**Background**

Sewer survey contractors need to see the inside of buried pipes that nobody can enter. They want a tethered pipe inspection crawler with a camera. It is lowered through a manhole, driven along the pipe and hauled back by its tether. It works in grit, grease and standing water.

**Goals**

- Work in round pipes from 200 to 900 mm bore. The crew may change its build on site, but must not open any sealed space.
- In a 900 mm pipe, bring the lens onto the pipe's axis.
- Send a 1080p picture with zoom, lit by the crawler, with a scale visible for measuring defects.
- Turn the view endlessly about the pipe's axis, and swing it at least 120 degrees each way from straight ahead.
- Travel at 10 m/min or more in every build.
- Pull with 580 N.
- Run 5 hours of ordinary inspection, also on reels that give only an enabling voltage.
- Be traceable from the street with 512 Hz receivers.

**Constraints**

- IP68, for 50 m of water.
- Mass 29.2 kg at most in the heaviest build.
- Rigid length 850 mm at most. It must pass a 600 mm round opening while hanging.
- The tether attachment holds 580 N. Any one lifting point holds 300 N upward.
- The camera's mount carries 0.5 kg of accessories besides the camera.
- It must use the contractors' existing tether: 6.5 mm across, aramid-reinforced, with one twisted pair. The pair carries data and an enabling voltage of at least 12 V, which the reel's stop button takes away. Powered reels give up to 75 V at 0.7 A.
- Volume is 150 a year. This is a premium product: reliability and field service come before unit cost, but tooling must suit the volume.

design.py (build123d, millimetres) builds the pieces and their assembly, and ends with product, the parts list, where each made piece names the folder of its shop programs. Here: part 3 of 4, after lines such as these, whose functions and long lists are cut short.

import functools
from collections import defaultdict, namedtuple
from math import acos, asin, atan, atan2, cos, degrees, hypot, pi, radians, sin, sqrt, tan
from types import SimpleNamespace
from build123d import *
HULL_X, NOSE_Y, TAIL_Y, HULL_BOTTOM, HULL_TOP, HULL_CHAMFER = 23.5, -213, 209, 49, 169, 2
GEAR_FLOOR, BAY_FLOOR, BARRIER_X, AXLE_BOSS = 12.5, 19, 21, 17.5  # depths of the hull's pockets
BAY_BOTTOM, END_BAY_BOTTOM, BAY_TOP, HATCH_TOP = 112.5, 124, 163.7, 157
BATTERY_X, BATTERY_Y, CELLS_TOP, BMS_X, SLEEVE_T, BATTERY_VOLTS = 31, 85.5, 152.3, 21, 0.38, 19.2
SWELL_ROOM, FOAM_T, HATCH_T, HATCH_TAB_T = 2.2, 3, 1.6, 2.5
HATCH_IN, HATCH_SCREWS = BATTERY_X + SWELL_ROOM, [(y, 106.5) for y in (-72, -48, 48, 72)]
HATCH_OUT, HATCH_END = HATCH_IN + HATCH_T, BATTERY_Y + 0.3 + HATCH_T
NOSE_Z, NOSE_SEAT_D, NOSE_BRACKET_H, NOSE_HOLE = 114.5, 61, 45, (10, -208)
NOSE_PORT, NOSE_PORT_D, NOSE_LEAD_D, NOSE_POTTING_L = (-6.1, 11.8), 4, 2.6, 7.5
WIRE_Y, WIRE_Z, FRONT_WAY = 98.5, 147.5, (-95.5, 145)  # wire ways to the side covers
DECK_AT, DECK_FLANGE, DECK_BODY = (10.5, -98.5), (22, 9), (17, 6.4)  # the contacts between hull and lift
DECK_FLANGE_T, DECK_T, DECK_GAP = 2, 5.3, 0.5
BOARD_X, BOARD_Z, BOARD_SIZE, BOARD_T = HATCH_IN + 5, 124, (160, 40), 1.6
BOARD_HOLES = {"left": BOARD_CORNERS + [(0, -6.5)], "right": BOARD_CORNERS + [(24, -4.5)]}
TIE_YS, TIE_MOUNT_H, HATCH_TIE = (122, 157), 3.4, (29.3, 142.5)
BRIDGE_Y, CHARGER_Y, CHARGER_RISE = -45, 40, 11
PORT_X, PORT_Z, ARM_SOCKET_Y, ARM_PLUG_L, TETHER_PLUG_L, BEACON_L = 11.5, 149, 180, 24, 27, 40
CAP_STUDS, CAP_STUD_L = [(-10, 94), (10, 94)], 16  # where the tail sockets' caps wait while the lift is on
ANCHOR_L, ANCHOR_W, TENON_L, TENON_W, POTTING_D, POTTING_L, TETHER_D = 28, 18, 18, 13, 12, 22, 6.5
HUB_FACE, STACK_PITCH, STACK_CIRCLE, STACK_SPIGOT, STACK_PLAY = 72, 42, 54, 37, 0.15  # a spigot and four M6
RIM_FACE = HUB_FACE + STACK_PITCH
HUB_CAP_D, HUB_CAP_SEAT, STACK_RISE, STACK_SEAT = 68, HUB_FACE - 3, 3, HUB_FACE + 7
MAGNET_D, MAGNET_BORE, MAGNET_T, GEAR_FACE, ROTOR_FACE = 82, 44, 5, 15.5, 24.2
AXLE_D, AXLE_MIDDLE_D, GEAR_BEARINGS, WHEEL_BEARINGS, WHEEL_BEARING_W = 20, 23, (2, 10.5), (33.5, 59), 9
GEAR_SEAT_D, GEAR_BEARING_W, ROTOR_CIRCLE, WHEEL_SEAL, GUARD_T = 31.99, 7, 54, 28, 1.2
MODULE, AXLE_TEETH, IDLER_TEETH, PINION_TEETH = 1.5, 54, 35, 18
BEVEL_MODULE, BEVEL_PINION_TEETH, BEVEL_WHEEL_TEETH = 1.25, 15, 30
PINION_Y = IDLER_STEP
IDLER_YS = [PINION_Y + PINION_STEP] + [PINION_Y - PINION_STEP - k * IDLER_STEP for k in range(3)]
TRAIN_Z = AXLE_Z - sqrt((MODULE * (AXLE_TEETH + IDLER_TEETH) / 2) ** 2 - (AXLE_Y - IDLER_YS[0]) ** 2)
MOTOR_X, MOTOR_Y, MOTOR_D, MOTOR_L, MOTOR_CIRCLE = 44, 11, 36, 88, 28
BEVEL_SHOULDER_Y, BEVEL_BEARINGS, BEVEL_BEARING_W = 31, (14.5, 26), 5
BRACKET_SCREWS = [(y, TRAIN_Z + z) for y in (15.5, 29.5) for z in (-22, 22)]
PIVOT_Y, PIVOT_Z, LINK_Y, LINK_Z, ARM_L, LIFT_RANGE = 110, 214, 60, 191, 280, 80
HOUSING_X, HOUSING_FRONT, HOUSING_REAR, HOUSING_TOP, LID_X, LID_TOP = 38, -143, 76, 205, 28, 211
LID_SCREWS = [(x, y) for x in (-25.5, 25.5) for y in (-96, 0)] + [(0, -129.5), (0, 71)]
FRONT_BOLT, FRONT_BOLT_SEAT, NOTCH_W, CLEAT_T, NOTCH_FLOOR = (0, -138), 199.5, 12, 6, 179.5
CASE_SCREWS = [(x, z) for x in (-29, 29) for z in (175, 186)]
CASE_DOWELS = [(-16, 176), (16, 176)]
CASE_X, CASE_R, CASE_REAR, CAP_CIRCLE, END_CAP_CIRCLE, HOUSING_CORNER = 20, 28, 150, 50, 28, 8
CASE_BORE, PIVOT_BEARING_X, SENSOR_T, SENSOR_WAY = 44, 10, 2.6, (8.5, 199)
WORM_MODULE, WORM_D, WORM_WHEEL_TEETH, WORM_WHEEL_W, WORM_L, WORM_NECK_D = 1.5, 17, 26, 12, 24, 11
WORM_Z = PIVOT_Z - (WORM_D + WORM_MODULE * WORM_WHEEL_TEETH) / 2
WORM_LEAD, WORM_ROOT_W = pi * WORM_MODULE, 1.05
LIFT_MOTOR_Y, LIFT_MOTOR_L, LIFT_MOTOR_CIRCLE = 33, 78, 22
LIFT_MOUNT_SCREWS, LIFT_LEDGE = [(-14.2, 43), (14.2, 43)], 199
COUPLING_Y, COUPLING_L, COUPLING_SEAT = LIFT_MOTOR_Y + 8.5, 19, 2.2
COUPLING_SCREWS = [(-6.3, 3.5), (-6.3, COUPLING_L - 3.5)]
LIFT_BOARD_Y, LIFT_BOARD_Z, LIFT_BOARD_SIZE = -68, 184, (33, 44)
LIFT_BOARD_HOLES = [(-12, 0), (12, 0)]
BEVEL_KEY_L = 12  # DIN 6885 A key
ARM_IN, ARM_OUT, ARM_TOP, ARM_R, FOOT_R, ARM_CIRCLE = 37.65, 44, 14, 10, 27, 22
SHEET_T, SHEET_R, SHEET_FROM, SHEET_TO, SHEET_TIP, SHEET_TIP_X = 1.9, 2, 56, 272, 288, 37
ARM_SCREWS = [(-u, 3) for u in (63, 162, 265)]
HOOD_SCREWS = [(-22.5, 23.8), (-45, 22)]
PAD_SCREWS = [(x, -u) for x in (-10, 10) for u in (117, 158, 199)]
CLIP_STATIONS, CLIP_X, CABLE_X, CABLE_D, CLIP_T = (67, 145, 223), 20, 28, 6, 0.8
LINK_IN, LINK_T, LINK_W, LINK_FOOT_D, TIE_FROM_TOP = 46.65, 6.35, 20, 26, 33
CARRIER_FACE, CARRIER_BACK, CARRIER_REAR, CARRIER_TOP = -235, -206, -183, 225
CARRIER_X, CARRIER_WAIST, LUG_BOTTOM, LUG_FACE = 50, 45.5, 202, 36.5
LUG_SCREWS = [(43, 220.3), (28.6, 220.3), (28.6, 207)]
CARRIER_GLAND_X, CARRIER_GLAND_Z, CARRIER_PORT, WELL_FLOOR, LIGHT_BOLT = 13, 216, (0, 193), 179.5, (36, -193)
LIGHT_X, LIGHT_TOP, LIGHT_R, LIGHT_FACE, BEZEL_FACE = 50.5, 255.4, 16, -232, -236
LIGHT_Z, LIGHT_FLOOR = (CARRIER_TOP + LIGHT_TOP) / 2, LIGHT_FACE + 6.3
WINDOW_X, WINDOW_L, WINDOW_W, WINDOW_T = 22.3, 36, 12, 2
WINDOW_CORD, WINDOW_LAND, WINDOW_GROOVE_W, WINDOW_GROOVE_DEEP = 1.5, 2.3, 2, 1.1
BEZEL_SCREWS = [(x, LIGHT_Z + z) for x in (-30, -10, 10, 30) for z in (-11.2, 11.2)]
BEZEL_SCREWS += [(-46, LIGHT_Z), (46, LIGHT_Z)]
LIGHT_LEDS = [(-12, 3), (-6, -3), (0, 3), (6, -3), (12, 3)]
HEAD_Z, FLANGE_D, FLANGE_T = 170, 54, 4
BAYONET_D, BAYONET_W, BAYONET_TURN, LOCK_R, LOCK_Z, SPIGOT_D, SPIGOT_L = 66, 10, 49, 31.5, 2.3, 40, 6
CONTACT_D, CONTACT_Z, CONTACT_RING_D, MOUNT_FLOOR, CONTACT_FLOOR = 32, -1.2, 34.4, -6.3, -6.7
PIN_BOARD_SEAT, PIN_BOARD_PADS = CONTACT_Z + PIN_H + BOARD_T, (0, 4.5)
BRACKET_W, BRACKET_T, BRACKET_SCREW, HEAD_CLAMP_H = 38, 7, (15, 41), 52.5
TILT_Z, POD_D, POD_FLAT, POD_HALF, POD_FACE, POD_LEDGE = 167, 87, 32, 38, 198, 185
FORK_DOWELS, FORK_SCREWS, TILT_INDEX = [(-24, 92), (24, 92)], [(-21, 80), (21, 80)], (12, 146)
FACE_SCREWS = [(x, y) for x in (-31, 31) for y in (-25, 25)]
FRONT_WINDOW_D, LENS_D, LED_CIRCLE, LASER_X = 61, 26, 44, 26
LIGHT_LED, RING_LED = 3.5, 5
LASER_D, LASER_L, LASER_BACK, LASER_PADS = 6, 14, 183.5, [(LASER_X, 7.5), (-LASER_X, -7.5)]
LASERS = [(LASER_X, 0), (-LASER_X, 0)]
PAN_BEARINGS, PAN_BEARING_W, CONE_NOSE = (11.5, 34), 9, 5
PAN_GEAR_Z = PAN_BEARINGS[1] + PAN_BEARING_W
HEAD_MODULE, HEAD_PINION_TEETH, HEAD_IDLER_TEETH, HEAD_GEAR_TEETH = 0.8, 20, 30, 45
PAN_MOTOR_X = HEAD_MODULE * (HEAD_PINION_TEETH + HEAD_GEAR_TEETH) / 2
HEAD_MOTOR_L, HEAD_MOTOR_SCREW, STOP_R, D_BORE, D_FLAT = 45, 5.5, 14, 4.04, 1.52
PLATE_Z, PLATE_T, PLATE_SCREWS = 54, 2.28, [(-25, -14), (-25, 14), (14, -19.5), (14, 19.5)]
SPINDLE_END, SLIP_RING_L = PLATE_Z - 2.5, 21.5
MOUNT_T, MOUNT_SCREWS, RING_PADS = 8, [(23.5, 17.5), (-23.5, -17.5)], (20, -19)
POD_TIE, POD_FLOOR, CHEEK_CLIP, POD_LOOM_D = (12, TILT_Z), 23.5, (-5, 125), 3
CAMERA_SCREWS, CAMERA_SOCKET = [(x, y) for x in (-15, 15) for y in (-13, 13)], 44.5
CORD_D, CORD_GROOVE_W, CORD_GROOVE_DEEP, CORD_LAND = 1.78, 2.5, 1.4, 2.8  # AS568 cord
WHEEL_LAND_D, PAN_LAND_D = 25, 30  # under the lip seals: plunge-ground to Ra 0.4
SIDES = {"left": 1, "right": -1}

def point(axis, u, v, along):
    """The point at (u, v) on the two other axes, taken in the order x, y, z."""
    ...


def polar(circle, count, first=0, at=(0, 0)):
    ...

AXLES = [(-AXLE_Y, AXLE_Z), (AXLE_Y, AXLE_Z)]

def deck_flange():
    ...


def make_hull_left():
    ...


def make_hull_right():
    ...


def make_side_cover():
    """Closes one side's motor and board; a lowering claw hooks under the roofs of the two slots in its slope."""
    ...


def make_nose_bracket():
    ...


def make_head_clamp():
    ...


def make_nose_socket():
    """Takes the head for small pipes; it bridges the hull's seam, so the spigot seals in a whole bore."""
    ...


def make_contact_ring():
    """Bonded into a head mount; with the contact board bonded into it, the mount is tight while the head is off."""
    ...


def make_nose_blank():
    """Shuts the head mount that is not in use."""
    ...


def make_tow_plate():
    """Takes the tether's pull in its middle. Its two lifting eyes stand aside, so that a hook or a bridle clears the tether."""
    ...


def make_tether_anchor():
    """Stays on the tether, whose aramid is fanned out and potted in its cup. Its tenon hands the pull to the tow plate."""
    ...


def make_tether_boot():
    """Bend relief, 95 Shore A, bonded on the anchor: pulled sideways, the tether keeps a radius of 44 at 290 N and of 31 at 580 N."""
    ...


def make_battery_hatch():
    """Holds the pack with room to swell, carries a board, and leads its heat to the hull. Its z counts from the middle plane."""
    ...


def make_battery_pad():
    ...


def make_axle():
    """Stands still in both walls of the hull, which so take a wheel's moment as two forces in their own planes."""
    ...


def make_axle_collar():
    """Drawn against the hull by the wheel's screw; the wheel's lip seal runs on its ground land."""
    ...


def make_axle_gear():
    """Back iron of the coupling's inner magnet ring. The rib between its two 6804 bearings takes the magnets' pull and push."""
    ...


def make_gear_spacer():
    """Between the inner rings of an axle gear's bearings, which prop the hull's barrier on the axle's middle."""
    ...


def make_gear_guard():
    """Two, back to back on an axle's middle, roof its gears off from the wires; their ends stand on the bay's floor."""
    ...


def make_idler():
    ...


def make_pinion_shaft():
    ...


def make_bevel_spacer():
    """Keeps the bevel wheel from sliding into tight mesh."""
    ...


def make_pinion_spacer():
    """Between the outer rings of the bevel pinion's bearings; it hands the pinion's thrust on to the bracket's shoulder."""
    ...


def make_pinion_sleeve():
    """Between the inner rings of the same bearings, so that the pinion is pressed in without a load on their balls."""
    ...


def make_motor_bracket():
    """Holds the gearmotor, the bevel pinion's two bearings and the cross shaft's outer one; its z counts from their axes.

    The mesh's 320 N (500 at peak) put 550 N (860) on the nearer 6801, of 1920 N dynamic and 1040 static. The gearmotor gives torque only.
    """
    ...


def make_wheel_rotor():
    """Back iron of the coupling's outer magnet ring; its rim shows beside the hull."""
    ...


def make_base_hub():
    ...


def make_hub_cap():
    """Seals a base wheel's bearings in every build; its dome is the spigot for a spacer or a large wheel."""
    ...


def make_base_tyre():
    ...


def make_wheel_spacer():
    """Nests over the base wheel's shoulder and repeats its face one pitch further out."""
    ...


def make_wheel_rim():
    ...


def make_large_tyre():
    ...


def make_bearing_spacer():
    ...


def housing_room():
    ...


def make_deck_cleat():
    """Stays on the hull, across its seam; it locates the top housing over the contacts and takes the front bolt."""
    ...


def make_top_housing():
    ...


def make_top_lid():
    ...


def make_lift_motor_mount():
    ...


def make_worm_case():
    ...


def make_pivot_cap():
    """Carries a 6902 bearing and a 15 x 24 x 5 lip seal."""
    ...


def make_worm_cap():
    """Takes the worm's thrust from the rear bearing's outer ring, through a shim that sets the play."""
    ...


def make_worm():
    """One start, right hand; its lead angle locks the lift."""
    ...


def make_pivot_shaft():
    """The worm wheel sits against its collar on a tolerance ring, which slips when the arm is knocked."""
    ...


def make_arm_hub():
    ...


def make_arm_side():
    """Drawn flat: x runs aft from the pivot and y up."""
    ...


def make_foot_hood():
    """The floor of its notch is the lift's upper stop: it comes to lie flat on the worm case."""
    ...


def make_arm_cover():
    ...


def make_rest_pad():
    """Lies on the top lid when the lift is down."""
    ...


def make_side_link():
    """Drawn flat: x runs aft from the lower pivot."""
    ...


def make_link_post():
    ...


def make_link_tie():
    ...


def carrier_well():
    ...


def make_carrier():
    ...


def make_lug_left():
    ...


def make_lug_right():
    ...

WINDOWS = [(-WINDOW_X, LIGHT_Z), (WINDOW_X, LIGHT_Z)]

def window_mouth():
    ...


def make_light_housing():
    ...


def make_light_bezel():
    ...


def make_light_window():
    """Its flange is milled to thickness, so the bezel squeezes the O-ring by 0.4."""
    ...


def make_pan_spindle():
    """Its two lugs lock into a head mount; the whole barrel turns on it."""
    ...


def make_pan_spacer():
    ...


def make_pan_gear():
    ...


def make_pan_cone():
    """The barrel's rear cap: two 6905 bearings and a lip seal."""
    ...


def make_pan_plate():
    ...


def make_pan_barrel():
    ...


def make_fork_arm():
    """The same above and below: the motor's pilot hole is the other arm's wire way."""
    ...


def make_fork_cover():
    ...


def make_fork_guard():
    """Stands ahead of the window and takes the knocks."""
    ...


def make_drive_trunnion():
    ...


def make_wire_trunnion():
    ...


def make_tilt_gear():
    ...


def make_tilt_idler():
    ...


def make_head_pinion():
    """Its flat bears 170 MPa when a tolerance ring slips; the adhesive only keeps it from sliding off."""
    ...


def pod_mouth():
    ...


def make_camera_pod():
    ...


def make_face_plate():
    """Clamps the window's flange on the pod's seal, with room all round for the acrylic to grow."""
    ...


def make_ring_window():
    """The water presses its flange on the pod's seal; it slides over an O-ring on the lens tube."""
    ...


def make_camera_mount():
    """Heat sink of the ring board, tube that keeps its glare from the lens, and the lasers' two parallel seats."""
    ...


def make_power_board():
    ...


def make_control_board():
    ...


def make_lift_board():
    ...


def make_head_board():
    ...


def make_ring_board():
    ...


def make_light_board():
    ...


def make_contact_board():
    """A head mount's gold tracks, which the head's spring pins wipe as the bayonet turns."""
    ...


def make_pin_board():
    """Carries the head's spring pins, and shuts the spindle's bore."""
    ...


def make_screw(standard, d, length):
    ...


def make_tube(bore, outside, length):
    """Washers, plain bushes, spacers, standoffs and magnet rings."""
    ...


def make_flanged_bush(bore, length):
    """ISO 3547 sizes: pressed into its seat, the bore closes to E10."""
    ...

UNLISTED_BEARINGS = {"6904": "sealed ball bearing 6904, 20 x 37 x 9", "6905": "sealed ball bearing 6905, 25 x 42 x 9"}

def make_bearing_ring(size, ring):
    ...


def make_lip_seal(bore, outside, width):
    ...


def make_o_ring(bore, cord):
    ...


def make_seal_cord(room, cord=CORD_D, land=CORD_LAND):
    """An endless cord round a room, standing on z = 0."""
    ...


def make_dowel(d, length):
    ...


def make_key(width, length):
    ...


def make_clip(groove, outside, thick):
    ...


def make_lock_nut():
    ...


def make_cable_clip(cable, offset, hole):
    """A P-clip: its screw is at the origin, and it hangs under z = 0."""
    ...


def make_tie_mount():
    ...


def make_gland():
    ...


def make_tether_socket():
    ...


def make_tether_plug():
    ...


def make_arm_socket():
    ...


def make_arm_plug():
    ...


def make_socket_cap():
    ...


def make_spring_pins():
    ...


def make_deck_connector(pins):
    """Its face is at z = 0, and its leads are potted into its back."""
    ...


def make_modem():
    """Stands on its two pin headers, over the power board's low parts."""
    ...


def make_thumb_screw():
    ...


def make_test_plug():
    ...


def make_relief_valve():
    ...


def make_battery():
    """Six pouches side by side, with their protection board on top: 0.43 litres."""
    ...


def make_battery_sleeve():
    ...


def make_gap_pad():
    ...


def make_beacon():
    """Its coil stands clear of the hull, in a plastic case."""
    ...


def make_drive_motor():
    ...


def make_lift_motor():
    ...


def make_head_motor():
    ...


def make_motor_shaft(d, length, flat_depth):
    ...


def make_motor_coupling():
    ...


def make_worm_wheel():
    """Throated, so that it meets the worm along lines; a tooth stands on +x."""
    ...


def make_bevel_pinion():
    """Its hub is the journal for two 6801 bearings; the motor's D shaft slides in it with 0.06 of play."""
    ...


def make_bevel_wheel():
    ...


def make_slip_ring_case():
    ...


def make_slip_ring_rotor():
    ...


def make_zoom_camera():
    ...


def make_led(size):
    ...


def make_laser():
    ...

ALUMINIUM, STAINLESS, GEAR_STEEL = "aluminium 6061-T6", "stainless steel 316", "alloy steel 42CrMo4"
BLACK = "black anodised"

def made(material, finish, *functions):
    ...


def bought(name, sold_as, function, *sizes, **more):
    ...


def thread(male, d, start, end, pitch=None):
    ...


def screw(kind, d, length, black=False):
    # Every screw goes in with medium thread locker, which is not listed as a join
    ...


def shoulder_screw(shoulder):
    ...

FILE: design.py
def dowel(d, length):
    return bought(f"Dowel {d}x{length}", f"ISO2338 {d}x{length}", make_dowel, d, length, **A4)


def o_ring(bore, cord):
    return bought(f"O-ring {bore}x{cord}", f"ORING {bore}x{cord}", make_o_ring, bore, cord, **NBR)


def seal_cord(name, room):
    return bought(f"{name} seal", f"endless O-ring cord {CORD_D} mm, NBR 70, {name.lower()} size", make_seal_cord, room, **NBR)


def lip_seal(bore, outside, width):
    size = f"{bore}x{outside}x{width}"
    return bought(f"Lip seal {size}", f"radial shaft seal {size}, NBR, pressure type for 10 bar", make_lip_seal, bore, outside, width, **NBR)


def key(width, length):
    size = f"{width}x{width}x{length}"
    return bought(f"Key {size}", f"parallel key DIN 6885 A {size}", make_key, width, length, material="steel C45", finish="steel")


def flanged_bush(bore, length):
    size = f"{bore}x{bore + 2}x{length}"
    return bought(f"Pivot bush {size}", f"flanged polymer bush {size}", make_flanged_bush, bore, length,
                  material="acetal (POM)", finish="dark grey plastic")


A4, NBR = {"material": STAINLESS, "finish": "stainless steel"}, {"material": "rubber NBR", "finish": "black rubber"}
NYLON, SPRING = {"material": "PA6", "finish": "black plastic"}, {"material": "stainless spring steel 301", "finish": "steel"}
BEARING_STEEL = {"material": "bearing steel 100Cr6", "finish": "steel"}

made(ALUMINIUM, BLACK, make_hull_left, make_hull_right, make_side_cover, make_base_hub, make_wheel_spacer, make_wheel_rim,
     make_top_housing, make_top_lid, make_worm_case, make_pivot_cap, make_worm_cap, make_arm_side, make_foot_hood,
     make_carrier, make_lug_left, make_lug_right, make_light_housing, make_pan_cone, make_pan_barrel, make_fork_arm,
     make_fork_cover, make_camera_pod, make_face_plate, make_camera_mount, make_light_bezel, make_tow_plate,
     make_nose_socket, make_nose_blank, make_hub_cap, make_contact_ring)
made(ALUMINIUM, "aluminium", make_motor_bracket, make_lift_motor_mount, make_pan_plate, make_battery_hatch)
made("aluminium 5052-H32", BLACK, make_arm_cover)
made(STAINLESS, "stainless steel", make_nose_bracket, make_head_clamp, make_bevel_spacer, make_tether_anchor, make_axle,
     make_bearing_spacer, make_pivot_shaft, make_arm_hub, make_side_link, make_link_post, make_link_tie, make_pan_spindle,
     make_pan_spacer, make_fork_guard, make_drive_trunnion, make_wire_trunnion, make_axle_collar, make_pinion_spacer,
     make_deck_cleat, make_gear_spacer, make_pinion_sleeve)
made("stainless steel 430", "stainless steel", make_wheel_rotor)
made("stainless steel 303", "stainless steel", make_tilt_gear)
made(GEAR_STEEL, "blackened steel", make_axle_gear, make_idler, make_pinion_shaft, make_head_pinion)
made(GEAR_STEEL, "steel", make_worm)
made("brass C360", "brass", make_pan_gear, make_tilt_idler)
made("rubber NR", "black rubber", make_base_tyre, make_large_tyre)
made("TPU", "black plastic", make_tether_boot)
made("acetal (POM)", "white plastic", make_rest_pad)
made("acrylic", "clear", make_light_window, make_ring_window)
made("PETG", "black plastic", make_gear_guard)
made("foam", "dark grey foam", make_battery_pad)
made("FR4", "green", make_power_board, make_control_board, make_lift_board, make_head_board, make_contact_board, make_pin_board)
made("FR4", "black", make_ring_board)
made("FR4", "white", make_light_board)

COUPLING = "magnetic disc coupling, pair of 16-pole NdFeB rings 82 x 44 x 5, encapsulated, 9.5 N m"
DRIVE_MOTOR = "planetary DC gear motor 36 mm, 18 V 60 W, 27:1, with Hall encoder"
LIFT_MOTOR = "planetary DC gear motor 28 mm, 18 V 12 W, 264:1, 2 N m"
HEAD_MOTOR = "planetary DC gear motor 16 mm, 5 V 1 W, 370:1, reinforced gearhead for 0.5 N m (0.75 briefly), 4 mm D shaft, Hall encoder"
SLIP_RING = "capsule slip ring 12.5 mm, 8 ways 2 A, for 100 Mbit Ethernet"
BEVELS = "straight bevel gear set, module 1.25, 15 and 30 teeth, hardened steel"
DECK_CONNECTOR = "waterproof spring-pin connector, 8 ways 2 A, IP68 when open, with potted leads"
LIFT_SENSOR = "frameless absolute angle sensor, 18 mm bore, 3.3 V, analogue output, potted"
bought("Inner magnet ring", COUPLING, make_tube, MAGNET_BORE, MAGNET_D, MAGNET_T, grams=140, finish="dark grey paint")
bought("Outer magnet ring", COUPLING, make_tube, MAGNET_BORE, MAGNET_D, MAGNET_T, grams=140, finish="dark grey paint")
bought("Drive motor", DRIVE_MOTOR, make_drive_motor, grams=430, finish="steel")
bought("Drive motor shaft", DRIVE_MOTOR, make_motor_shaft, 8, 17, 1, grams=10, finish="steel")
bought("Lift motor", LIFT_MOTOR, make_lift_motor, grams=225, finish="steel")
bought("Lift motor shaft", LIFT_MOTOR, make_motor_shaft, 6, 17, 0.5, grams=6, finish="steel")
bought("Head motor", HEAD_MOTOR, make_head_motor, grams=42, finish="steel")
bought("Head motor shaft", HEAD_MOTOR, make_motor_shaft, 4, 12.3, 0.5, grams=2, finish="steel")
bought("Bevel pinion", BEVELS + ": pinion, hub ground to 12 m5", make_bevel_pinion, material="steel C45", finish="blackened steel")
bought("Bevel wheel", BEVELS + ": wheel", make_bevel_wheel, material="steel C45", finish="blackened steel")
bought("Worm wheel", "throated worm wheel, module 1.5, 26 teeth, for a 17 mm worm, bronze CuSn12, bore 24", make_worm_wheel,
       material="phosphor bronze", finish="bronze")
bought("Lift sensor", LIFT_SENSOR, make_tube, 25, 40, SENSOR_T, grams=4, finish="black plastic")
bought("Lift sensor rotor", LIFT_SENSOR, make_tube, 18.04, 24.4, SENSOR_T - 0.4, grams=3, finish="dark grey paint")
bought("Idler bush", "sintered bronze bush 8 x 10 x 8", make_tube, 8, 10.03, 8, material="sintered bronze", finish="bronze")
bought("Spindle circlip", "circlip DIN 471 22 x 1.2", make_clip, 21, 26.6, 1.2, material="spring steel", flexible=True)
bought("Axle washer", "washer 6.4 x 25 x 2, stainless", make_tube, 6.4, 25, 2, **A4)
bought("Washer M8", "ISO7089 M8", make_tube, 8.4, 16, 1.6, **A4)
bought("Lock nut M3", "ISO10511 M3", make_lock_nut, **A4)
bought("Standoff", "STANDOFF M3x5", make_tube, 3, 4.2, 5)
bought("Gap pad", "self-adhesive thermal gap pad 16 x 16 x 4, 5 W/mK", make_gap_pad, material="silicone", finish="grey rubber")
bought("Worm shim", "shim ring DIN 988 16 x 22 x 0.3", make_tube, 16, 21.9, 0.3, **SPRING)
bought("Seal support", "shim ring 35 x 42 x 1", make_tube, 35, 41.9, 1, **SPRING)
bought("Slip clutch", "tolerance ring 22 x 24 x 12, slips at 28 N m", make_tube, 22, 24.04, WORM_WHEEL_W, **SPRING)
bought("Pan tolerance ring", "tolerance ring 22 x 24 x 5, slips at 1 N m", make_tube, 22, 24.04, 5, **SPRING)
bought("Tilt tolerance ring", "tolerance ring 11 x 12 x 4, slips at 0.9 N m", make_tube, 11, 12.04, 4, **SPRING)
bought("Board spacer", "spacer 2.7 x 5 x 5, aluminium", make_tube, 2.7, 5, 5, material=ALUMINIUM, finish="aluminium")
bought("Cable clip", "P-clip for 6 mm cable, nylon", make_cable_clip, CABLE_D, CABLE_X - CLIP_X, 3.3, **NYLON)
bought("Wire clip", "P-clip for 3 mm cable, nylon", make_cable_clip, POD_LOOM_D, -CHEEK_CLIP[0], 2.2, **NYLON)
bought("Tie mount", "adhesive cable tie mount 10 x 10", make_tie_mount, material="PA6", finish="white plastic")
bought("Wire bush", "cable bush 5 x 7 x 7.5, nylon", make_tube, 5, 7, 7.5, material="PA6", finish="white plastic")
bought("Light gasket", "O-ring 30 x 1.5, NBR 70, laid in an oval groove", make_seal_cord, window_mouth, WINDOW_CORD, WINDOW_LAND, **NBR)
bought("Gland", "GLAND M10", make_gland, finish="black plastic")
bought("Tether socket", "underwater bulkhead socket, 2 pins 250 V 5 A, M12 x 1.5 with O-ring", make_tether_socket,
       threads=thread(True, 12, 0, -12) + thread(True, 12, 6, 16, 1), grams=25, finish="stainless steel")
bought("Tether plug", "underwater plug, 2 pins, with locking sleeve and potted strain relief", make_tether_plug,
       threads=thread(False, 12, 6.5, 16, 1), grams=10, finish="black plastic")
bought("Tether potting", "two-part potting epoxy, 2 ml", make_tube, TETHER_D, POTTING_D - 0.04, POTTING_L, grams=2, finish="black plastic")
bought("Thumb screw", "knurled thumb screw M8 x 14, stainless", make_thumb_screw, threads=thread(True, 8, 0, -14), **A4)
for use, pins in (("Head", 8), ("Light", 4)):
    bought(f"{use} socket", f"underwater bulkhead socket, {pins} pins 1.5 A, M10 x 1 with O-ring, tight when open", make_arm_socket,
           threads=thread(True, 10, 0, -8) + thread(True, 10, 3.5, 10), grams=12, finish="stainless steel")
    bought(f"{use} plug", f"underwater plug, {pins} pins, moulded on, with locking sleeve", make_arm_plug,
           threads=thread(False, 10, 4, 10), grams=8, finish="black plastic")
bought("Socket cap", "pressure cap M10 x 1 with O-ring, for an underwater socket", make_socket_cap,
       threads=thread(False, 10, -6, 0), grams=4, finish="black plastic")
bought("Cap stud", "set screw DIN 913 M10 x 1 x 16, stainless", make_screw, "ISO4026", 10, CAP_STUD_L,
       threads=thread(True, 10, 0, -CAP_STUD_L), **A4)
bought("Spring pins", "spring-pin strip, 9 ways at 2 mm, 2 A, gold plated, 100 000 strokes", make_spring_pins, grams=0.6, finish="brass")
bought("Deck contacts", DECK_CONNECTOR + ": flat half", make_deck_connector, False, grams=2, finish="black plastic")
bought("Deck pins", DECK_CONNECTOR + ": sprung half", make_deck_connector, True, grams=2, finish="black plastic")
bought("Deck gasket", "O-ring 20 x 1.5, NBR 70, laid in an oval groove", make_seal_cord, deck_flange, WINDOW_CORD, WINDOW_LAND, **NBR)
bought("Bolt sleeve", "spacer 6.4 x 10 x 20, aluminium", make_tube, 6.4, 10, FRONT_BOLT_SEAT - NOTCH_FLOOR, material=ALUMINIUM, finish=BLACK)
bought("Nose potting", "two-part potting epoxy, 0.1 ml", make_tube, NOSE_LEAD_D, NOSE_PORT_D - 0.04, NOSE_POTTING_L,
       grams=0.1, finish="black plastic")
bought("Modem", "HomePlug AV module LX200V30, 40 x 30, one Ethernet port, 3.3 V 2 W", make_modem, grams=9, finish="green plastic")
bought("Test plug", "screw plug DIN 908 M10 x 1 with seal", make_test_plug, threads=thread(True, 10, 0, -8), **A4)
bought("Relief valve", "underwater pressure relief valve M10 x 1 with O-ring, opens at 0.5 bar", make_relief_valve,
       threads=thread(True, 10, 0, -8), **A4)
bought("Index magnet", "disc magnet 4 x 2, SmCo", make_tube, 0, 4, 2, grams=0.2, finish="steel")
bought("Index probe", "Hall switch, potted, 4 x 9, 3.3 V, with leads", make_tube, 0, 4, 9, grams=0.3, finish="black plastic")
bought("Battery", "LiFePO4 pouch battery pack 19.2 V 6 Ah, shrink-wrapped, with thermistor and protection board 3.1 mm high at most", make_battery,
       grams=900, finish="blue plastic")
bought("Battery sleeve", "insulating sleeve, aramid paper 0.38", make_battery_sleeve, material="PA6", finish="beige plastic")
bought("Beacon", "512 Hz sonde coil on ferrite, series-tuned, 19 V 1 W, potted in a plastic case, M12 x 1.5 with O-ring", make_beacon,
       threads=thread(True, 12, 0, -12), grams=30, finish="black plastic")
bought("Motor coupling", "shaft coupling 19 x 19, clamp hubs 6 and 8 mm, 4 N m", make_motor_coupling, grams=33, finish="steel")
bought("Slip ring", SLIP_RING, make_slip_ring_case, grams=8, finish="black plastic")
bought("Slip ring rotor", SLIP_RING, make_slip_ring_rotor, grams=2, finish="black plastic")
bought("Zoom camera", "network block camera 1080p, 10x zoom, 9 to 24 V 4 W", make_zoom_camera, grams=85, finish="black plastic")
bought("Light LED", "white power LED 3535, 1 W 150 lm", make_led, LIGHT_LED, grams=0.03, finish="#e6dc46 plastic")
bought("Ring LED", "white power LED 5050, 1 W 150 lm", make_led, RING_LED, grams=0.08, finish="#fffbe0 plastic")
bought("Laser", "red laser module 6 x 14, 650 nm 1 mW, 3.3 V, with power control, beam true to 1 mrad", make_laser,
       grams=1.5, finish="red plastic")
bought("Lens cover", "sapphire window 26 x 2", make_tube, 0, LENS_D, 2, material="glass", finish="clear", grams=4)


# ======== Assembly: where each copy stands, what it moves with, and when it goes in

PLACES, BODIES, TIE_MOUNTS = defaultdict(list), {"hull": []}, {}
JOINS, JOINTS, COUPLES, DRIVES, WHEELS = [], [], [], [], []
UP, DOWN, FORE, AFT, LEFT, RIGHT = (0, 0, 1), (0, 0, -1), (0, -1, 0), (0, 1, 0), (1, 0, 0), (-1, 0, 0)
ARM = Pos(0, PIVOT_Y, PIVOT_Z)
HEAD = Plane((0, CARRIER_FACE, HEAD_Z), x_dir=LEFT, z_dir=FORE).location
NOSE = Plane((0, NOSE_Y, NOSE_Z), x_dir=LEFT, z_dir=FORE).location


def on(axis, centres, along, way=1, turn=0):
    """Places on a face across an axis, with z pointing that way along it and x turned from the face's first axis."""
    ahead = point(axis, cos(radians(turn)), sin(radians(turn)), 0)
    return [Plane(point(axis, u, v, along), x_dir=ahead, z_dir=point(axis, 0, 0, way)).location for u, v in centres]


def within(frame, places):
    return [frame * place for place in places]


def copy(name, body, places=Location()):
    places = places if isinstance(places, list) else [places]
    names = [f"{name}-{len(PLACES[name]) + k + 1}" for k in range(len(places))]
    PLACES[name] += places
    BODIES.setdefault(body, []).extend(names)
    return names


def join(names, host, how):
    JOINS.extend([name, host[0], how] for name in names)


def hinge(name, carrier, at, axis, **more):
    JOINTS.append({"name": name, "type": "hinge", "on": carrier, "moves": name, "at": list(at), "axis": axis, **more})


def couple(follows, drive, ratio, follower, driver, **more):
    COUPLES.append({"follows": follows, "drive": drive, "ratio": ratio, "between": follower + driver, **more})


def meshing(centre, count, turn, next_centre, next_count):
    """The angle of a tooth of the next gear, when the first has one at turn."""
    toward = degrees(atan2(next_centre[1] - centre[1], next_centre[0] - centre[0]))
    return toward + 180 + ((toward - turn) * count + 180) / next_count


def meshed(gears):
    """Gives each (centre, tooth count) of a gear train the angle at which its teeth stand."""
    train = [(*gears[0], 0)]
    for centre, count in gears[1:]:
        train.append((centre, count, meshing(*train[-1], centre, count) % (360 / count)))
    return train


class Bench:
    """One sub-assembly and its steps, which come from its usual side unless another is given."""

    def __init__(self, name, body, way):
        self.name, self.body, self.way, self.steps = name, body, way, []

    def step(self, names, way=None, travel=60, **more):
        move = more if "path" in more or "in_place" in more else {"from": way or self.way, "travel": travel, **more}
        self.steps.append({"put": names, **(move if any("put" in step for step in self.steps) else {})})
        return names

    def put(self, name, places=Location(), way=None, travel=60, body=None, **more):
        return self.step(copy(name, body or self.body, places), way, travel, **more)

    def stretch(self, name, places, body=None):
        return self.put(name, places, body=body, in_place="opened")

    def tie_mount(self, spot, place, host, way=None):
        (TIE_MOUNTS[spot],) = mount = self.put("Tie mount", place, way)
        join(mount, host, "glue")

    def unit(self, parts, place, way=None, travel=60, turned_to=None):
        """A bought unit's fixed and moving part, each as (name, body)."""
        fixed, moving = (copy(*part, at) for part, at in zip(parts, (place, turned_to or place)))
        self.step(fixed + moving, way, travel)
        return fixed, moving

    def bearing(self, size, place, inner_body, outer_body, way=None, travel=60):
        sold_as, look = (UNLISTED_BEARINGS[size], BEARING_STEEL) if size in UNLISTED_BEARINGS else (f"BEARING {size}", {})
        rings = [bought(f"Bearing {size} {ring}", sold_as, make_bearing_ring, size, ring, **look) for ring in ("inner", "outer")]
        return self.unit(zip(rings, (inner_body, outer_body)), place, way, travel)

    def fit(self, bench, way=None, travel=60, **more):
        self.steps.append({"group": bench.name, "steps": bench.steps})
        self.step(["@" + bench.name], way, travel, **more)


def train_turns():
    """The spur gears of one side, from the rear axle to the front."""
    gears = [((y, TRAIN_Z), IDLER_TEETH) for y in IDLER_YS]
    gears.insert(1, ((PINION_Y, TRAIN_Z), PINION_TEETH))
    return meshed([(AXLES[1], AXLE_TEETH), *gears, (AXLES[0], AXLE_TEETH)])


def build_half(hand):
    """A hull half with its sockets and spur train."""
    side = SIDES[hand]
    out = (side, 0, 0)
    half = Bench(f"{hand} half", "hull", (-side, 0, 0))
    hull = half.put(f"Hull {hand}")
    for y in TIE_YS + tuple(-y for y in TIE_YS if side < 0):
        half.tie_mount((hand, y), on("x", [(y, WIRE_Z)], side * BAY_FLOOR, -side), hull)
    half.put("Beacon" if side > 0 else "Tether socket", on("y", [(side * PORT_X, PORT_Z)], TAIL_Y), AFT)
    half.put("Light socket" if side > 0 else "Head socket", Pos(side * PORT_X, ARM_SOCKET_Y, HULL_TOP), UP)
    if side > 0:
        join(half.put("Deck contacts", on("z", [DECK_AT], HULL_TOP - DECK_GAP, -1), UP), hull, "glue")
    stations = ["rear wheel", "idler a", "cross shaft", "idler b", "idler c", "idler d", "front wheel"]
    train, gears = dict(zip(stations, train_turns())), {}
    for station, (centre, count, turn) in sorted(train.items(), key=lambda item: item[1][1] != AXLE_TEETH):
        body, (fixed,), (turning,) = f"{hand} {station}", on("x", [centre], 0, side), on("x", [centre], 0, side, turn)
        hinge(body, "hull", (side * 10, *centre), LEFT)
        if count == AXLE_TEETH:
            rotor = Bench(f"{body} gear", body, out)
            gear = rotor.put("Axle gear", turning)
            join(rotor.bearing("6804", fixed * Pos(Z=GEAR_BEARINGS[0]), "hull", body, (-side, 0, 0))[1], gear, "press")
            rotor.put("Gear spacer", fixed, body="hull")
            join(rotor.bearing("6804", fixed * Pos(Z=GEAR_BEARINGS[1]), "hull", body)[1], gear, "press")
            join(rotor.put("Inner magnet ring", fixed * Pos(Z=GEAR_FACE)), gear, "glue")
            half.fit(rotor)
            half.put("Gear guard", on("x", [centre], 0, side, 90 - 90 * side))
        elif count == IDLER_TEETH:
            idler = Bench(f"{body} gear", body, out)
            gear = idler.put("Idler", turning)
            join(idler.put("Idler bush", fixed * Pos(Z=4.4)), gear, "press")
            half.fit(idler)
            half.put(shoulder_screw(8), on("x", [centre], side * GEAR_FLOOR, -side))
        else:
            join(half.bearing("6900", fixed * Pos(Z=HULL_X - 6), body, "hull", out)[1], hull, "press")
            gear = half.put("Pinion shaft", turning, travel=80, body=body)
            join(half.put(key(3, BEVEL_KEY_L), turning * Pos(3.2, 0, 30), tuple(turning.x_axis.direction), 10, body), gear, "press")
        gears[station] = gear
    for first, second in zip(stations, stations[1:]):
        couple(f"{hand} {second}", f"{hand} {first}", -train[first][1] / train[second][1], gears[second], gears[first])
    return half


def fit_hatch(line, hand):
    side = SIDES[hand]
    out, inward = (side, 0, 0), (-side, 0, 0)
    bench, place = Bench(f"{hand} hatch", "hull", out), Plane((0, 0, 0), (0, side, 0), out).location
    hatch, middle = bench.put("Battery hatch", place), (0, (BAY_BOTTOM + CELLS_TOP) / 2)
    join(bench.put("Standoff", within(place * Pos(Y=BOARD_Z), on("z", BOARD_HOLES[hand], HATCH_IN)), inward), hatch, "press")
    join(bench.put("Battery pad", within(place, on("z", [middle], HATCH_IN, -1)), inward), hatch, "glue")
    hot = [(BRIDGE_Y, BOARD_Z)] + [(CHARGER_Y, BOARD_Z + CHARGER_RISE)] * (side < 0)
    join(bench.put("Gap pad", on("x", hot, side * HATCH_OUT, side)), hatch, "glue")
    bench.tie_mount(hand, on("y", [(side * HATCH_TIE[0], HATCH_TIE[1])], -HATCH_END, -1), hatch, FORE)
    line.fit(bench, out)
    line.put(screw("Pan", 3, 8), on("x", HATCH_SCREWS, side * (HULL_X + HATCH_TAB_T), side), out)


def fit_motor(line, hand):
    """The bevel wheel, then the gearmotor on its bracket."""
    side, shaft_body, rotor_body = SIDES[hand], f"{hand} cross shaft", f"{hand} motor shaft"
    out, (centre, _, turn) = (side, 0, 0), train_turns()[2]
    wheel = line.put("Bevel wheel", on("x", [centre], side * MOTOR_X, side, turn), out, body=shaft_body)
    line.put("Bevel spacer", on("x", [centre], 0, side), out, body=shaft_body)
    lag = radians(((180 - turn) * BEVEL_WHEEL_TEETH + 180) / BEVEL_PINION_TEETH % (360 / BEVEL_PINION_TEETH))
    apex = Plane((side * MOTOR_X, PINION_Y, TRAIN_Z), x_dir=(-side * cos(lag), 0, sin(lag)), z_dir=AFT).location
    axis = (side * MOTOR_X, TRAIN_Z)
    bench = Bench(f"{hand} motor", "hull", AFT)
    holder = bench.put("Motor bracket", Location((0, 0, TRAIN_Z), (0, 0 if side > 0 else 180, 0)))
    far_inner, far_outer = bench.bearing("6801", on("y", [axis], BEVEL_BEARINGS[0]), rotor_body, "hull")
    bench.put("Pinion spacer", on("y", [axis], 0))
    bench.put("Pinion sleeve", on("y", [axis], 0), body=rotor_body)
    near_inner, near_outer = bench.bearing("6801", on("y", [axis], BEVEL_BEARINGS[1]), rotor_body, "hull")
    pinion = bench.put("Bevel pinion", apex, body=rotor_body)
    join(far_outer + near_outer, holder, "press")
    join(far_inner + near_inner, pinion, "press")
    motor = copy("Drive motor", "hull", on("y", [axis], MOTOR_Y))
    motor += copy("Drive motor shaft", rotor_body, apex * Pos(Z=MOTOR_Y - PINION_Y))
    bench.step(motor, FORE)
    bench.put(screw("Cap", 3, 25), on("y", polar(MOTOR_CIRCLE, 4, 45, axis), BEVEL_SHOULDER_Y))
    seat = on("x", [centre], side * 57, side)
    join(bench.bearing("698", seat, shaft_body, "hull", (-side, 0, 0))[1], holder, "press")
    line.fit(bench, out)
    line.put(screw("Cap", 4, 12), on("x", BRACKET_SCREWS, side * 29, side), out)
    hinge(rotor_body, "hull", (side * MOTOR_X, MOTOR_Y, TRAIN_Z), AFT)
    couple(rotor_body, shaft_body, -side * BEVEL_WHEEL_TEETH / BEVEL_PINION_TEETH, pinion, wheel)
    # Rated: 0.115 N m at 4 A x 162 x 0.66. Peak: both couplings slip at 6.2 A, a pull of 600 N on the base wheels
    DRIVES.append({"joint": f"{hand} rear wheel", "by": motor, "rated": 12, "peak": 19, "speed": 185})


def fit_wheel(line, hand, end):
    # A wheel and its axle gear are one body here; only their magnets join them, and these slip at 9.5 N m
    side, body, centre = SIDES[hand], f"{hand} {end} wheel", AXLES[end == "rear"]
    out, inward, (axle,) = (side, 0, 0), (-side, 0, 0), on("x", [centre], 0, side)
    base = Bench(f"{body} base", body, inward)
    hub = base.put("Base hub", axle)
    join(base.put("Base tyre", axle, in_place="poured"), hub, "overmould")
    join(base.bearing("6904", axle * Pos(Z=WHEEL_BEARINGS[0]), "hull", body)[1], hub, "press")
    base.put("Bearing spacer", axle, out, body="hull")
    join(base.bearing("6904", axle * Pos(Z=WHEEL_BEARINGS[1]), "hull", body, out)[1], hub, "press")
    join(base.put(lip_seal(WHEEL_LAND_D, 37, 5), axle * Pos(Z=WHEEL_SEAL)), hub, "press")
    rotor = base.put("Wheel rotor", axle)
    base.put(screw("Countersunk", 4, 10), within(axle, on("z", polar(ROTOR_CIRCLE, 4, 45), ROTOR_FACE + MAGNET_T + 0.2, -1)))
    join(base.put("Outer magnet ring", axle * Pos(Z=ROTOR_FACE)), rotor, "glue")
    line.put(o_ring(AXLE_D, 1.5), axle * Pos(Z=HULL_X - 1), out)
    collar = Bench(f"{body} collar", "hull", inward)
    collar.put("Axle collar", axle)
    collar.put(o_ring(32, 2), axle * Pos(Z=HULL_X + 0.55))
    line.fit(collar, out)
    line.fit(base, out)
    line.put("Axle washer", axle * Pos(Z=WHEEL_BEARINGS[1] + WHEEL_BEARING_W), out)
    line.put(screw("Button", 6, 12), axle * Pos(Z=WHEEL_BEARINGS[1] + WHEEL_BEARING_W + 2), out)
    line.put(o_ring(40, 1.5), axle * Pos(Z=HUB_CAP_SEAT - 0.4), out, body=body)
    line.put("Hub cap", axle, out, body=body)
    line.put(screw("Countersunk", 4, 10), within(axle, on("z", polar(STACK_CIRCLE, 4, 45), HUB_FACE - 0.2)), out, body=body)
    line.put("Wheel spacer", axle, out, body=body)
    line.put(screw("Cap", 6, 20), within(axle, on("z", polar(STACK_CIRCLE, 4), STACK_SEAT)), out, body=body)
    large = Bench(f"{body} large", body, out)
    rim = large.put("Wheel rim", axle)
    tyre = large.put("Large tyre", axle, in_place="poured")
    join(tyre, rim, "overmould")
    line.fit(large, out)
    line.put(screw("Cap", 6, 16), within(axle, on("z", polar(STACK_CIRCLE, 4, 45), RIM_FACE + 5)), out, body=body)
    WHEELS.append([body, *tyre])

def build_lift_drive():
    """The worm case, joined to the top housing with its motor and board. The worm is screwed in past the wheel's throat."""
    worm_axis, pivot = [(0, WORM_Z)], [(PIVOT_Y, PIVOT_Z)]
    (shaft_place,) = on("x", pivot, 0, 1, 90)
    case = Bench("lift drive", "hull", AFT)
    case.put("Worm case")
    front_bearing = case.bearing("708", on("y", worm_axis, PIVOT_Y - 26), "worm", "hull", travel=80)[0]
    output = Bench("pivot shaft", "lift", LEFT)
    shaft = output.put("Pivot shaft", shaft_place)
    clutch = output.put("Slip clutch", shaft_place * Pos(Z=-WORM_WHEEL_W / 2))
    wheel = output.put("Worm wheel", shaft_place)
    join(wheel + shaft, clutch, "press")  # slips when the raised head is driven or hauled into something
    sensor = [("Lift sensor", "hull"), ("Lift sensor rotor", "lift")]
    case.fit(output, LEFT, 70)
    stator, rotor = case.unit(sensor, shaft_place * Pos(Z=PIVOT_BEARING_X - SENSOR_T), LEFT)
    join(rotor, shaft, "glue")
    join(stator, ["Pivot cap-1"], "glue")
    for hand, side in SIDES.items():
        out, (place,) = (side, 0, 0), on("x", pivot, 0, side, 90)
        cap = Bench(f"{hand} pivot cap", "hull", out)
        seat = cap.put("Pivot cap", place)
        join(cap.bearing("6902", place * Pos(Z=PIVOT_BEARING_X), "lift", "hull", (-side, 0, 0))[1], seat, "press")
        join(cap.put(lip_seal(15, 24, 5), on("x", pivot, side * (CASE_X + 3), -side)), seat, "press")
        cap.stretch(o_ring(CASE_BORE - 2.5, 1.5), place * Pos(Z=16.6))
        case.fit(cap, out)
        case.put(screw("Pan", 3, 8), on("x", polar(CAP_CIRCLE, 4, 45, pivot[0]), side * (CASE_X + 3), side), out)
        case.put("Arm hub", place, out, body="lift")
    spindle = Bench("worm shaft", "worm", AFT)
    worm = spindle.put("Worm", on("y", worm_axis, PIVOT_Y, 1, 180))
    join(spindle.bearing("708", on("y", worm_axis, PIVOT_Y + 25), "worm", "hull")[0] + front_bearing, worm, "press")
    case.fit(spindle, travel=110, lead=WORM_LEAD, at=[0, PIVOT_Y, WORM_Z])
    case.put("Worm shim", on("y", worm_axis, PIVOT_Y + 32))
    cap = Bench("worm cap", "hull", AFT)
    cap.put("Worm cap", on("y", worm_axis, CASE_REAR))
    cap.stretch(o_ring(19.5, 1.5), on("y", worm_axis, CASE_REAR - 3.1))
    case.fit(cap)
    case.put(screw("Pan", 3, 8), on("y", polar(END_CAP_CIRCLE, 4, 45, worm_axis[0]), CASE_REAR + 3))
    pins = case.put(dowel(4, 12), on("y", CASE_DOWELS, HOUSING_REAR - 6), FORE)
    front = Bench("top housing", "hull", AFT)
    housing = front.put("Top housing")
    front.put(o_ring(13, 1.5), on("y", worm_axis, HOUSING_REAR - 0.4))
    front.put(o_ring(5, 1.5), on("y", [SENSOR_WAY], HOUSING_REAR - 0.4))
    join(front.put("Deck pins", Pos(*DECK_AT, HULL_TOP), DOWN), housing, "glue")
    front.put("Deck gasket", on("z", [DECK_AT], HULL_TOP + WINDOW_GROOVE_DEEP, -1), DOWN)
    case.fit(front, FORE)
    join(pins, housing, "press")
    case.put(screw("Cap", 4, 12), on("y", CASE_SCREWS, PIVOT_Y - CASE_R), travel=90)
    (coupling_place,) = on("y", worm_axis, COUPLING_Y)
    coupling = case.put("Motor coupling", coupling_place, body="worm", path=[[0, -15, 0], [0, 0, 40]])
    unit = Bench("lift motor", "hull", AFT)
    unit.put("Lift motor mount")
    motor, motor_shaft = unit.unit([("Lift motor", "hull"), ("Lift motor shaft", "worm")], on("y", worm_axis, LIFT_MOTOR_Y), FORE)
    unit.put(screw("Pan", 3, 10), on("y", polar(LIFT_MOTOR_CIRCLE, 4, 45, worm_axis[0]), LIFT_MOTOR_Y + 4.5))
    case.fit(unit, path=[[0, -14, 0], [0, 0, 45]])
    join(worm + motor_shaft, coupling, "clamp")
    case.put(screw("Pan", 3, 8), on("z", LIFT_MOUNT_SCREWS, LIFT_LEDGE + 3), UP)
    case.put(screw("Cap", 2.5, 8), within(coupling_place, on("y", COUPLING_SCREWS, -COUPLING_SEAT, -1)), UP, body="worm")
    case.put("Lift board", Pos(0, LIFT_BOARD_Y, LIFT_BOARD_Z), UP)
    case.put(screw("Pan", 3, 6), within(Pos(Y=LIFT_BOARD_Y), on("z", LIFT_BOARD_HOLES, LIFT_BOARD_Z + BOARD_T)), UP)
    case.put(seal_cord("Lid", housing_room), Pos(Z=HOUSING_TOP - CORD_GROOVE_DEEP), UP)
    case.put("Top lid", way=UP)
    case.put(screw("Pan", 3, 8), on("z", LID_SCREWS, LID_TOP - 3.2), UP)
    hinge("lift", "hull", (0, PIVOT_Y, PIVOT_Z), RIGHT, range=[0, LIFT_RANGE], holds_by=worm + wheel)
    hinge("worm", "hull", (0, PIVOT_Y, WORM_Z), AFT)
    couple("worm", "lift", WORM_WHEEL_TEETH, worm, wheel)
    # Rated: 2 N m from the gearmotor x 26 x 0.35 at starting friction, less the seals. Peak: 3 N m at the bridge's current limit
    DRIVES.append({"joint": "lift", "by": motor + motor_shaft, "rated": 16, "peak": 25, "speed": 8})
    return case


def fit_brackets(bench, names, frame):
    """The two halves of a head mount's bayonet, above and below."""
    screws = on("z", [(side * BRACKET_SCREW[0], BRACKET_SCREW[1]) for side in (-1, 1)], 4)
    for name, place in zip(names, (frame, frame * Rot(Z=180))):
        bench.put(name, place, FORE)
        bench.put(screw("Pan", 4, 10), within(place, screws), FORE)


def fit_contacts(line, frame, host, body):
    """A head mount's contact board, soldered to its lead and bonded in."""
    ring = line.put("Contact ring", frame, FORE, body=body)
    join(ring, host, "glue")
    join(line.put("Contact board", frame * Pos(Z=CONTACT_Z - BOARD_T), FORE, body=body), ring, "glue")


def lock_bayonet(line, frame, body):
    line.put(screw("Set", 3, 12), within(frame, on("y", [(0, LOCK_Z)], LOCK_R + 12)), UP, body=body)


def build_carrier():
    bench = Bench("carrier", "carrier", FORE)
    bench.put("Carrier")
    fit_brackets(bench, ["Head clamp", "Nose bracket"], HEAD)
    bench.put("Test plug", on("y", [CARRIER_PORT], CARRIER_BACK), AFT)
    bench.put("Gland", on("y", [(x, CARRIER_GLAND_Z) for x in (CARRIER_GLAND_X, -CARRIER_GLAND_X)], CARRIER_BACK), AFT)
    for hand, side in SIDES.items():
        bench.put(f"Lug {hand}", way=AFT)
        bench.put(screw("Pan", 3, 35), on("y", [(side * x, z) for x, z in LUG_SCREWS], CARRIER_FACE, -1))
    return bench


def fit_arm(line):
    """Arm, carrier and links."""
    for hand, side in SIDES.items():
        out = (side, 0, 0)
        arm = Bench(f"{hand} arm side", "lift", (-side, 0, 0))
        plate = arm.put("Arm side", ARM * on("x", [(0, 0)], ARM_IN if side > 0 else -ARM_OUT)[0])
        join(arm.put(flanged_bush(8, 7), within(ARM, on("x", [(-ARM_L, 0)], side * ARM_IN, side))), plate, "press")
        line.fit(arm, out)
        line.put(screw("Button", 4, 12), within(ARM, on("x", polar(ARM_CIRCLE, 6), side * ARM_OUT, side)), out, body="lift")
    line.put("Foot hood", ARM, UP, body="lift")
    line.fit(build_carrier(), FORE, 90)
    cover, under = Bench("arm cover", "lift", DOWN), ARM_TOP - SHEET_T
    clips = [(side * CLIP_X, -u) for side in (1, -1) for u in CLIP_STATIONS]
    cover.put("Arm cover", ARM)
    cover.put("Rest pad", ARM)
    cover.put(screw("Pan", 3, 10), within(ARM, on("z", PAD_SCREWS, ARM_TOP)), UP)
    cover.put("Cable clip", within(ARM, on("z", clips[:3], under) + on("z", clips[3:], under, 1, 180)))
    cover.put(screw("Pan", 3, 8), within(ARM, on("z", clips, ARM_TOP)), UP)
    cover.put("Lock nut M3", within(ARM, on("z", clips, under - 2 * CLIP_T, -1)))
    line.fit(cover, UP)
    for hand, side in SIDES.items():
        out, foot, top = (side, 0, 0), [(LINK_Y, LINK_Z)], [(LINK_Y - ARM_L, LINK_Z)]
        line.put(screw("Button", 4, 12), within(ARM, on("x", HOOD_SCREWS, side * ARM_OUT, side)), out, body="lift")
        line.put(screw("Button", 4, 8), within(ARM, on("x", ARM_SCREWS, side * (ARM_OUT + SHEET_T), side)), out, body="lift")
        line.put(shoulder_screw(8), within(ARM, on("x", [(-ARM_L, 0)], side * LUG_FACE, side)), out, body="carrier")
        line.put("Link post", on("x", foot, 0, side), out)
        link = Bench(f"{hand} link", "links", (-side, 0, 0))
        bar = link.put("Side link", on("x", foot, side * LINK_IN, side))
        join(link.put(flanged_bush(12, 7), on("x", foot, side * LINK_IN, side)), bar, "press")
        join(link.put(flanged_bush(8, 4), on("x", top, side * LINK_IN, side)), bar, "press")
        line.fit(link, out)
        line.put("Washer M8", on("x", foot, side * (LINK_IN + LINK_T + 0.2), side), out)
        line.put(screw("Button", 8, 30), on("x", foot, side * (LINK_IN + LINK_T + 1.8), side), out)
        line.put(shoulder_screw(5), on("x", top, side * CARRIER_WAIST, side), out, body="carrier")
    hinge("links", "hull", (0, LINK_Y, LINK_Z), RIGHT)
    hinge("carrier", "lift", (0, PIVOT_Y - ARM_L, PIVOT_Z), LEFT)


def fit_light(line):
    light, seat = Bench("light", "carrier", FORE), LIGHT_FACE + WINDOW_T
    housing = light.put("Light housing")
    for hand, place in zip(("right", "left"), on("y", WINDOWS, LIGHT_FLOOR, -1)):
        lamp = Bench(f"{hand} lamp", "carrier", FORE)
        card = lamp.put("Light board", place)
        join(lamp.put("Light LED", within(place, on("z", LIGHT_LEDS, BOARD_T))), card, "solder")
        light.fit(lamp)
        join(card, housing, "glue")
    light.put("Light gasket", on("y", WINDOWS, seat + WINDOW_GROOVE_DEEP, -1))
    light.put("Light window", on("y", WINDOWS, seat, -1))
    light.put("Light bezel")
    light.put(screw("Pan", 2, 6), on("y", BEZEL_SCREWS, LIGHT_FACE - 1.5, -1))
    line.put(seal_cord("Carrier", carrier_well), Pos(Z=CARRIER_TOP - CORD_GROOVE_DEEP), body="carrier")
    line.fit(light)
    bolts = [(side * LIGHT_BOLT[0], LIGHT_BOLT[1]) for side in (-1, 1)]
    line.put(screw("Cap", 4, 30), on("z", bolts, LUG_BOTTOM, -1), DOWN, body="carrier")


def build_pod():
    bench, front, board_z = Bench("camera pod", "tilt", FORE), TILT_Z + POD_HALF, POD_LEDGE + MOUNT_T
    pod = bench.put("Camera pod", HEAD)
    for name, way in (("Drive trunnion", 1), ("Wire trunnion", -1)):
        pivot, place = Bench(name.lower(), "tilt", UP), HEAD * on("y", [(0, TILT_Z)], 0, way)[0]
        join(pivot.put(name, place), pod, "press")
        pivot.stretch(o_ring(10.5, 1.5), place * Pos(Z=28))
        bench.fit(pivot, (0, 0, way))
    join(bench.put(dowel(3, 8), within(HEAD, on("y", [(0, TILT_Z - STOP_R)], POD_FLAT - 5.4)), UP), pod, "press")
    bench.stretch(o_ring(12.5, 1.5), [HEAD * on("y", [(0, TILT_Z)], y)[0] for y in (34, -34)])
    join(bench.put("Index magnet", within(HEAD, on("y", [TILT_INDEX], 2.2 - POD_FLAT, -1)), DOWN), pod, "glue")
    bench.tie_mount("pod", within(HEAD, on("y", [POD_TIE], -POD_FLOOR)), pod)
    optics = Bench("optics", "tilt", FORE)
    mount = optics.put("Camera mount", HEAD)
    optics.put("Zoom camera", HEAD * Pos(Z=POD_LEDGE), AFT)
    optics.put(screw("Cap", 2, 10), within(HEAD, on("z", CAMERA_SCREWS, board_z - 2.5)))
    join(optics.put("Lens cover", HEAD * Pos(Z=front - 2)), mount, "glue")
    optics.put("Laser", within(HEAD, on("z", LASERS, LASER_BACK)))
    for side in (-1, 1):
        clamp = on("x", [(0, POD_LEDGE + MOUNT_T / 2)], side * (LASER_X + LASER_D / 2 + 3), side)
        optics.put(screw("Set", 3, 3), within(HEAD, clamp), (side, 0, 0))
    ring = optics.put("Ring board", HEAD * Pos(Z=board_z))
    join(optics.put("Ring LED", within(HEAD, on("z", polar(LED_CIRCLE, 6, 30), board_z + BOARD_T))), ring, "solder")
    bench.fit(optics, travel=80)
    bench.put(screw("Pan", 2.5, 16), within(HEAD, on("z", MOUNT_SCREWS, board_z + BOARD_T)))
    bench.put(seal_cord("Pod", pod_mouth), HEAD * Pos(Z=POD_FACE - CORD_GROOVE_DEEP))
    bench.stretch(o_ring(28, 1.5), HEAD * Pos(Z=POD_FACE + 1))
    bench.put("Ring window", HEAD * Pos(Z=POD_FACE))
    bench.put("Face plate", HEAD)
    bench.put(screw("Pan", 3, 10, black=True), within(HEAD, on("z", FACE_SCREWS, POD_FACE + 4)))
    return bench


def build_pan_drive():
    """The cone with its bearings, spindle, slip ring, motor and board."""
    bench, motor_axis = Bench("pan drive", "pan", FORE), (PAN_MOTOR_X, 0)
    cone = bench.put("Pan cone", HEAD)
    rear, front = PAN_BEARINGS
    join(bench.bearing("6905", HEAD * Pos(Z=rear), "carrier", "pan", AFT)[1], cone, "press")
    bench.put("Seal support", HEAD * Pos(Z=rear - 1), AFT)
    join(bench.put(lip_seal(PAN_LAND_D, 42, 5), HEAD * Pos(Z=rear - 6), AFT), cone, "press")
    spindle = bench.put("Pan spindle", HEAD, AFT, body="carrier")
    bench.stretch(o_ring(37.5, 1.5), HEAD * Pos(Z=-3.7), "carrier")  # with silicone grease
    bench.put("Pan spacer", HEAD, body="carrier")
    join(bench.bearing("6905", HEAD * Pos(Z=front), "carrier", "pan")[1], cone, "press")
    limiter = bench.put("Pan tolerance ring", HEAD * Pos(Z=PAN_GEAR_Z + 0.3), body="carrier")
    gear = bench.put("Pan gear", HEAD * Pos(Z=PAN_GEAR_Z), body="carrier")
    join(gear + spindle, limiter, "press")  # slips when a hand turns the head
    join(bench.put("Spindle circlip", HEAD * Pos(Z=PAN_GEAR_Z + 5.5), body="carrier"), spindle, "snap")
    stator, rotor = bench.unit([("Slip ring", "carrier"), ("Slip ring rotor", "pan")], HEAD * Pos(Z=SPINDLE_END))
    join(stator, spindle, "glue")  # both ends of the slip ring are bedded in soft silicone
    contacts, (seat,) = Bench("head contacts", "carrier", AFT), within(HEAD, on("z", [(0, 0)], PIN_BOARD_SEAT, -1))
    card = contacts.put("Pin board", seat)
    join(contacts.put("Spring pins", seat * Pos(Z=BOARD_T)), card, "solder")
    bench.fit(contacts, AFT)
    join(card, spindle, "glue")
    deck, face = Bench("pan motor", "pan", AFT), PLATE_Z + PLATE_T
    join(rotor, deck.put("Pan plate", HEAD * Pos(Z=PLATE_Z)), "glue")
    parts = [("Head motor", "pan"), ("Head motor shaft", "pan motor shaft")]
    turn = meshing((0, 0), HEAD_GEAR_TEETH, 0, motor_axis, HEAD_PINION_TEETH)
    case, spindle_place = (within(HEAD, on("z", [motor_axis], face, -1, angle)) for angle in (90, turn))
    motor, shaft = deck.unit(parts, case, FORE, turned_to=spindle_place)
    deck.put(screw("Pan", 2, 6), within(HEAD, on("z", polar(2 * HEAD_MOTOR_SCREW, 2, 90, motor_axis), PLATE_Z, -1)))
    pinion = deck.put("Head pinion", within(HEAD, on("z", [motor_axis], PAN_GEAR_Z + 4.3, -1, turn)), body="pan motor shaft")
    join(pinion, shaft, "glue")
    bench.fit(deck)
    bench.put("Board spacer", within(HEAD, on("z", PLATE_SCREWS, face)))
    bench.put("Head board", HEAD * Pos(Z=face + 5))
    bench.put(screw("Cap", 2.5, 16), within(HEAD, on("z", PLATE_SCREWS, face + 5 + BOARD_T)))
    hinge("pan", "carrier", (0, CARRIER_FACE - 27, HEAD_Z), FORE)
    hinge("pan motor shaft", "pan", (PAN_MOTOR_X, CARRIER_FACE - face, HEAD_Z), FORE)
    couple("pan motor shaft", "pan", HEAD_GEAR_TEETH / HEAD_PINION_TEETH, pinion, gear)
    # Rated: 0.235 N m from the gearmotor at 0.2 A x 2.25 x 0.95; the tilt loses a little more in its idlers
    # Peak: the tolerance rings slip at 0.44 and 0.4 N m on the gearheads, and the bridges hold the motors to 0.4 A, 0.47 N m
    DRIVES.append({"joint": "pan", "by": motor + shaft, "rated": 0.5, "peak": 1, "speed": 50})
    return bench
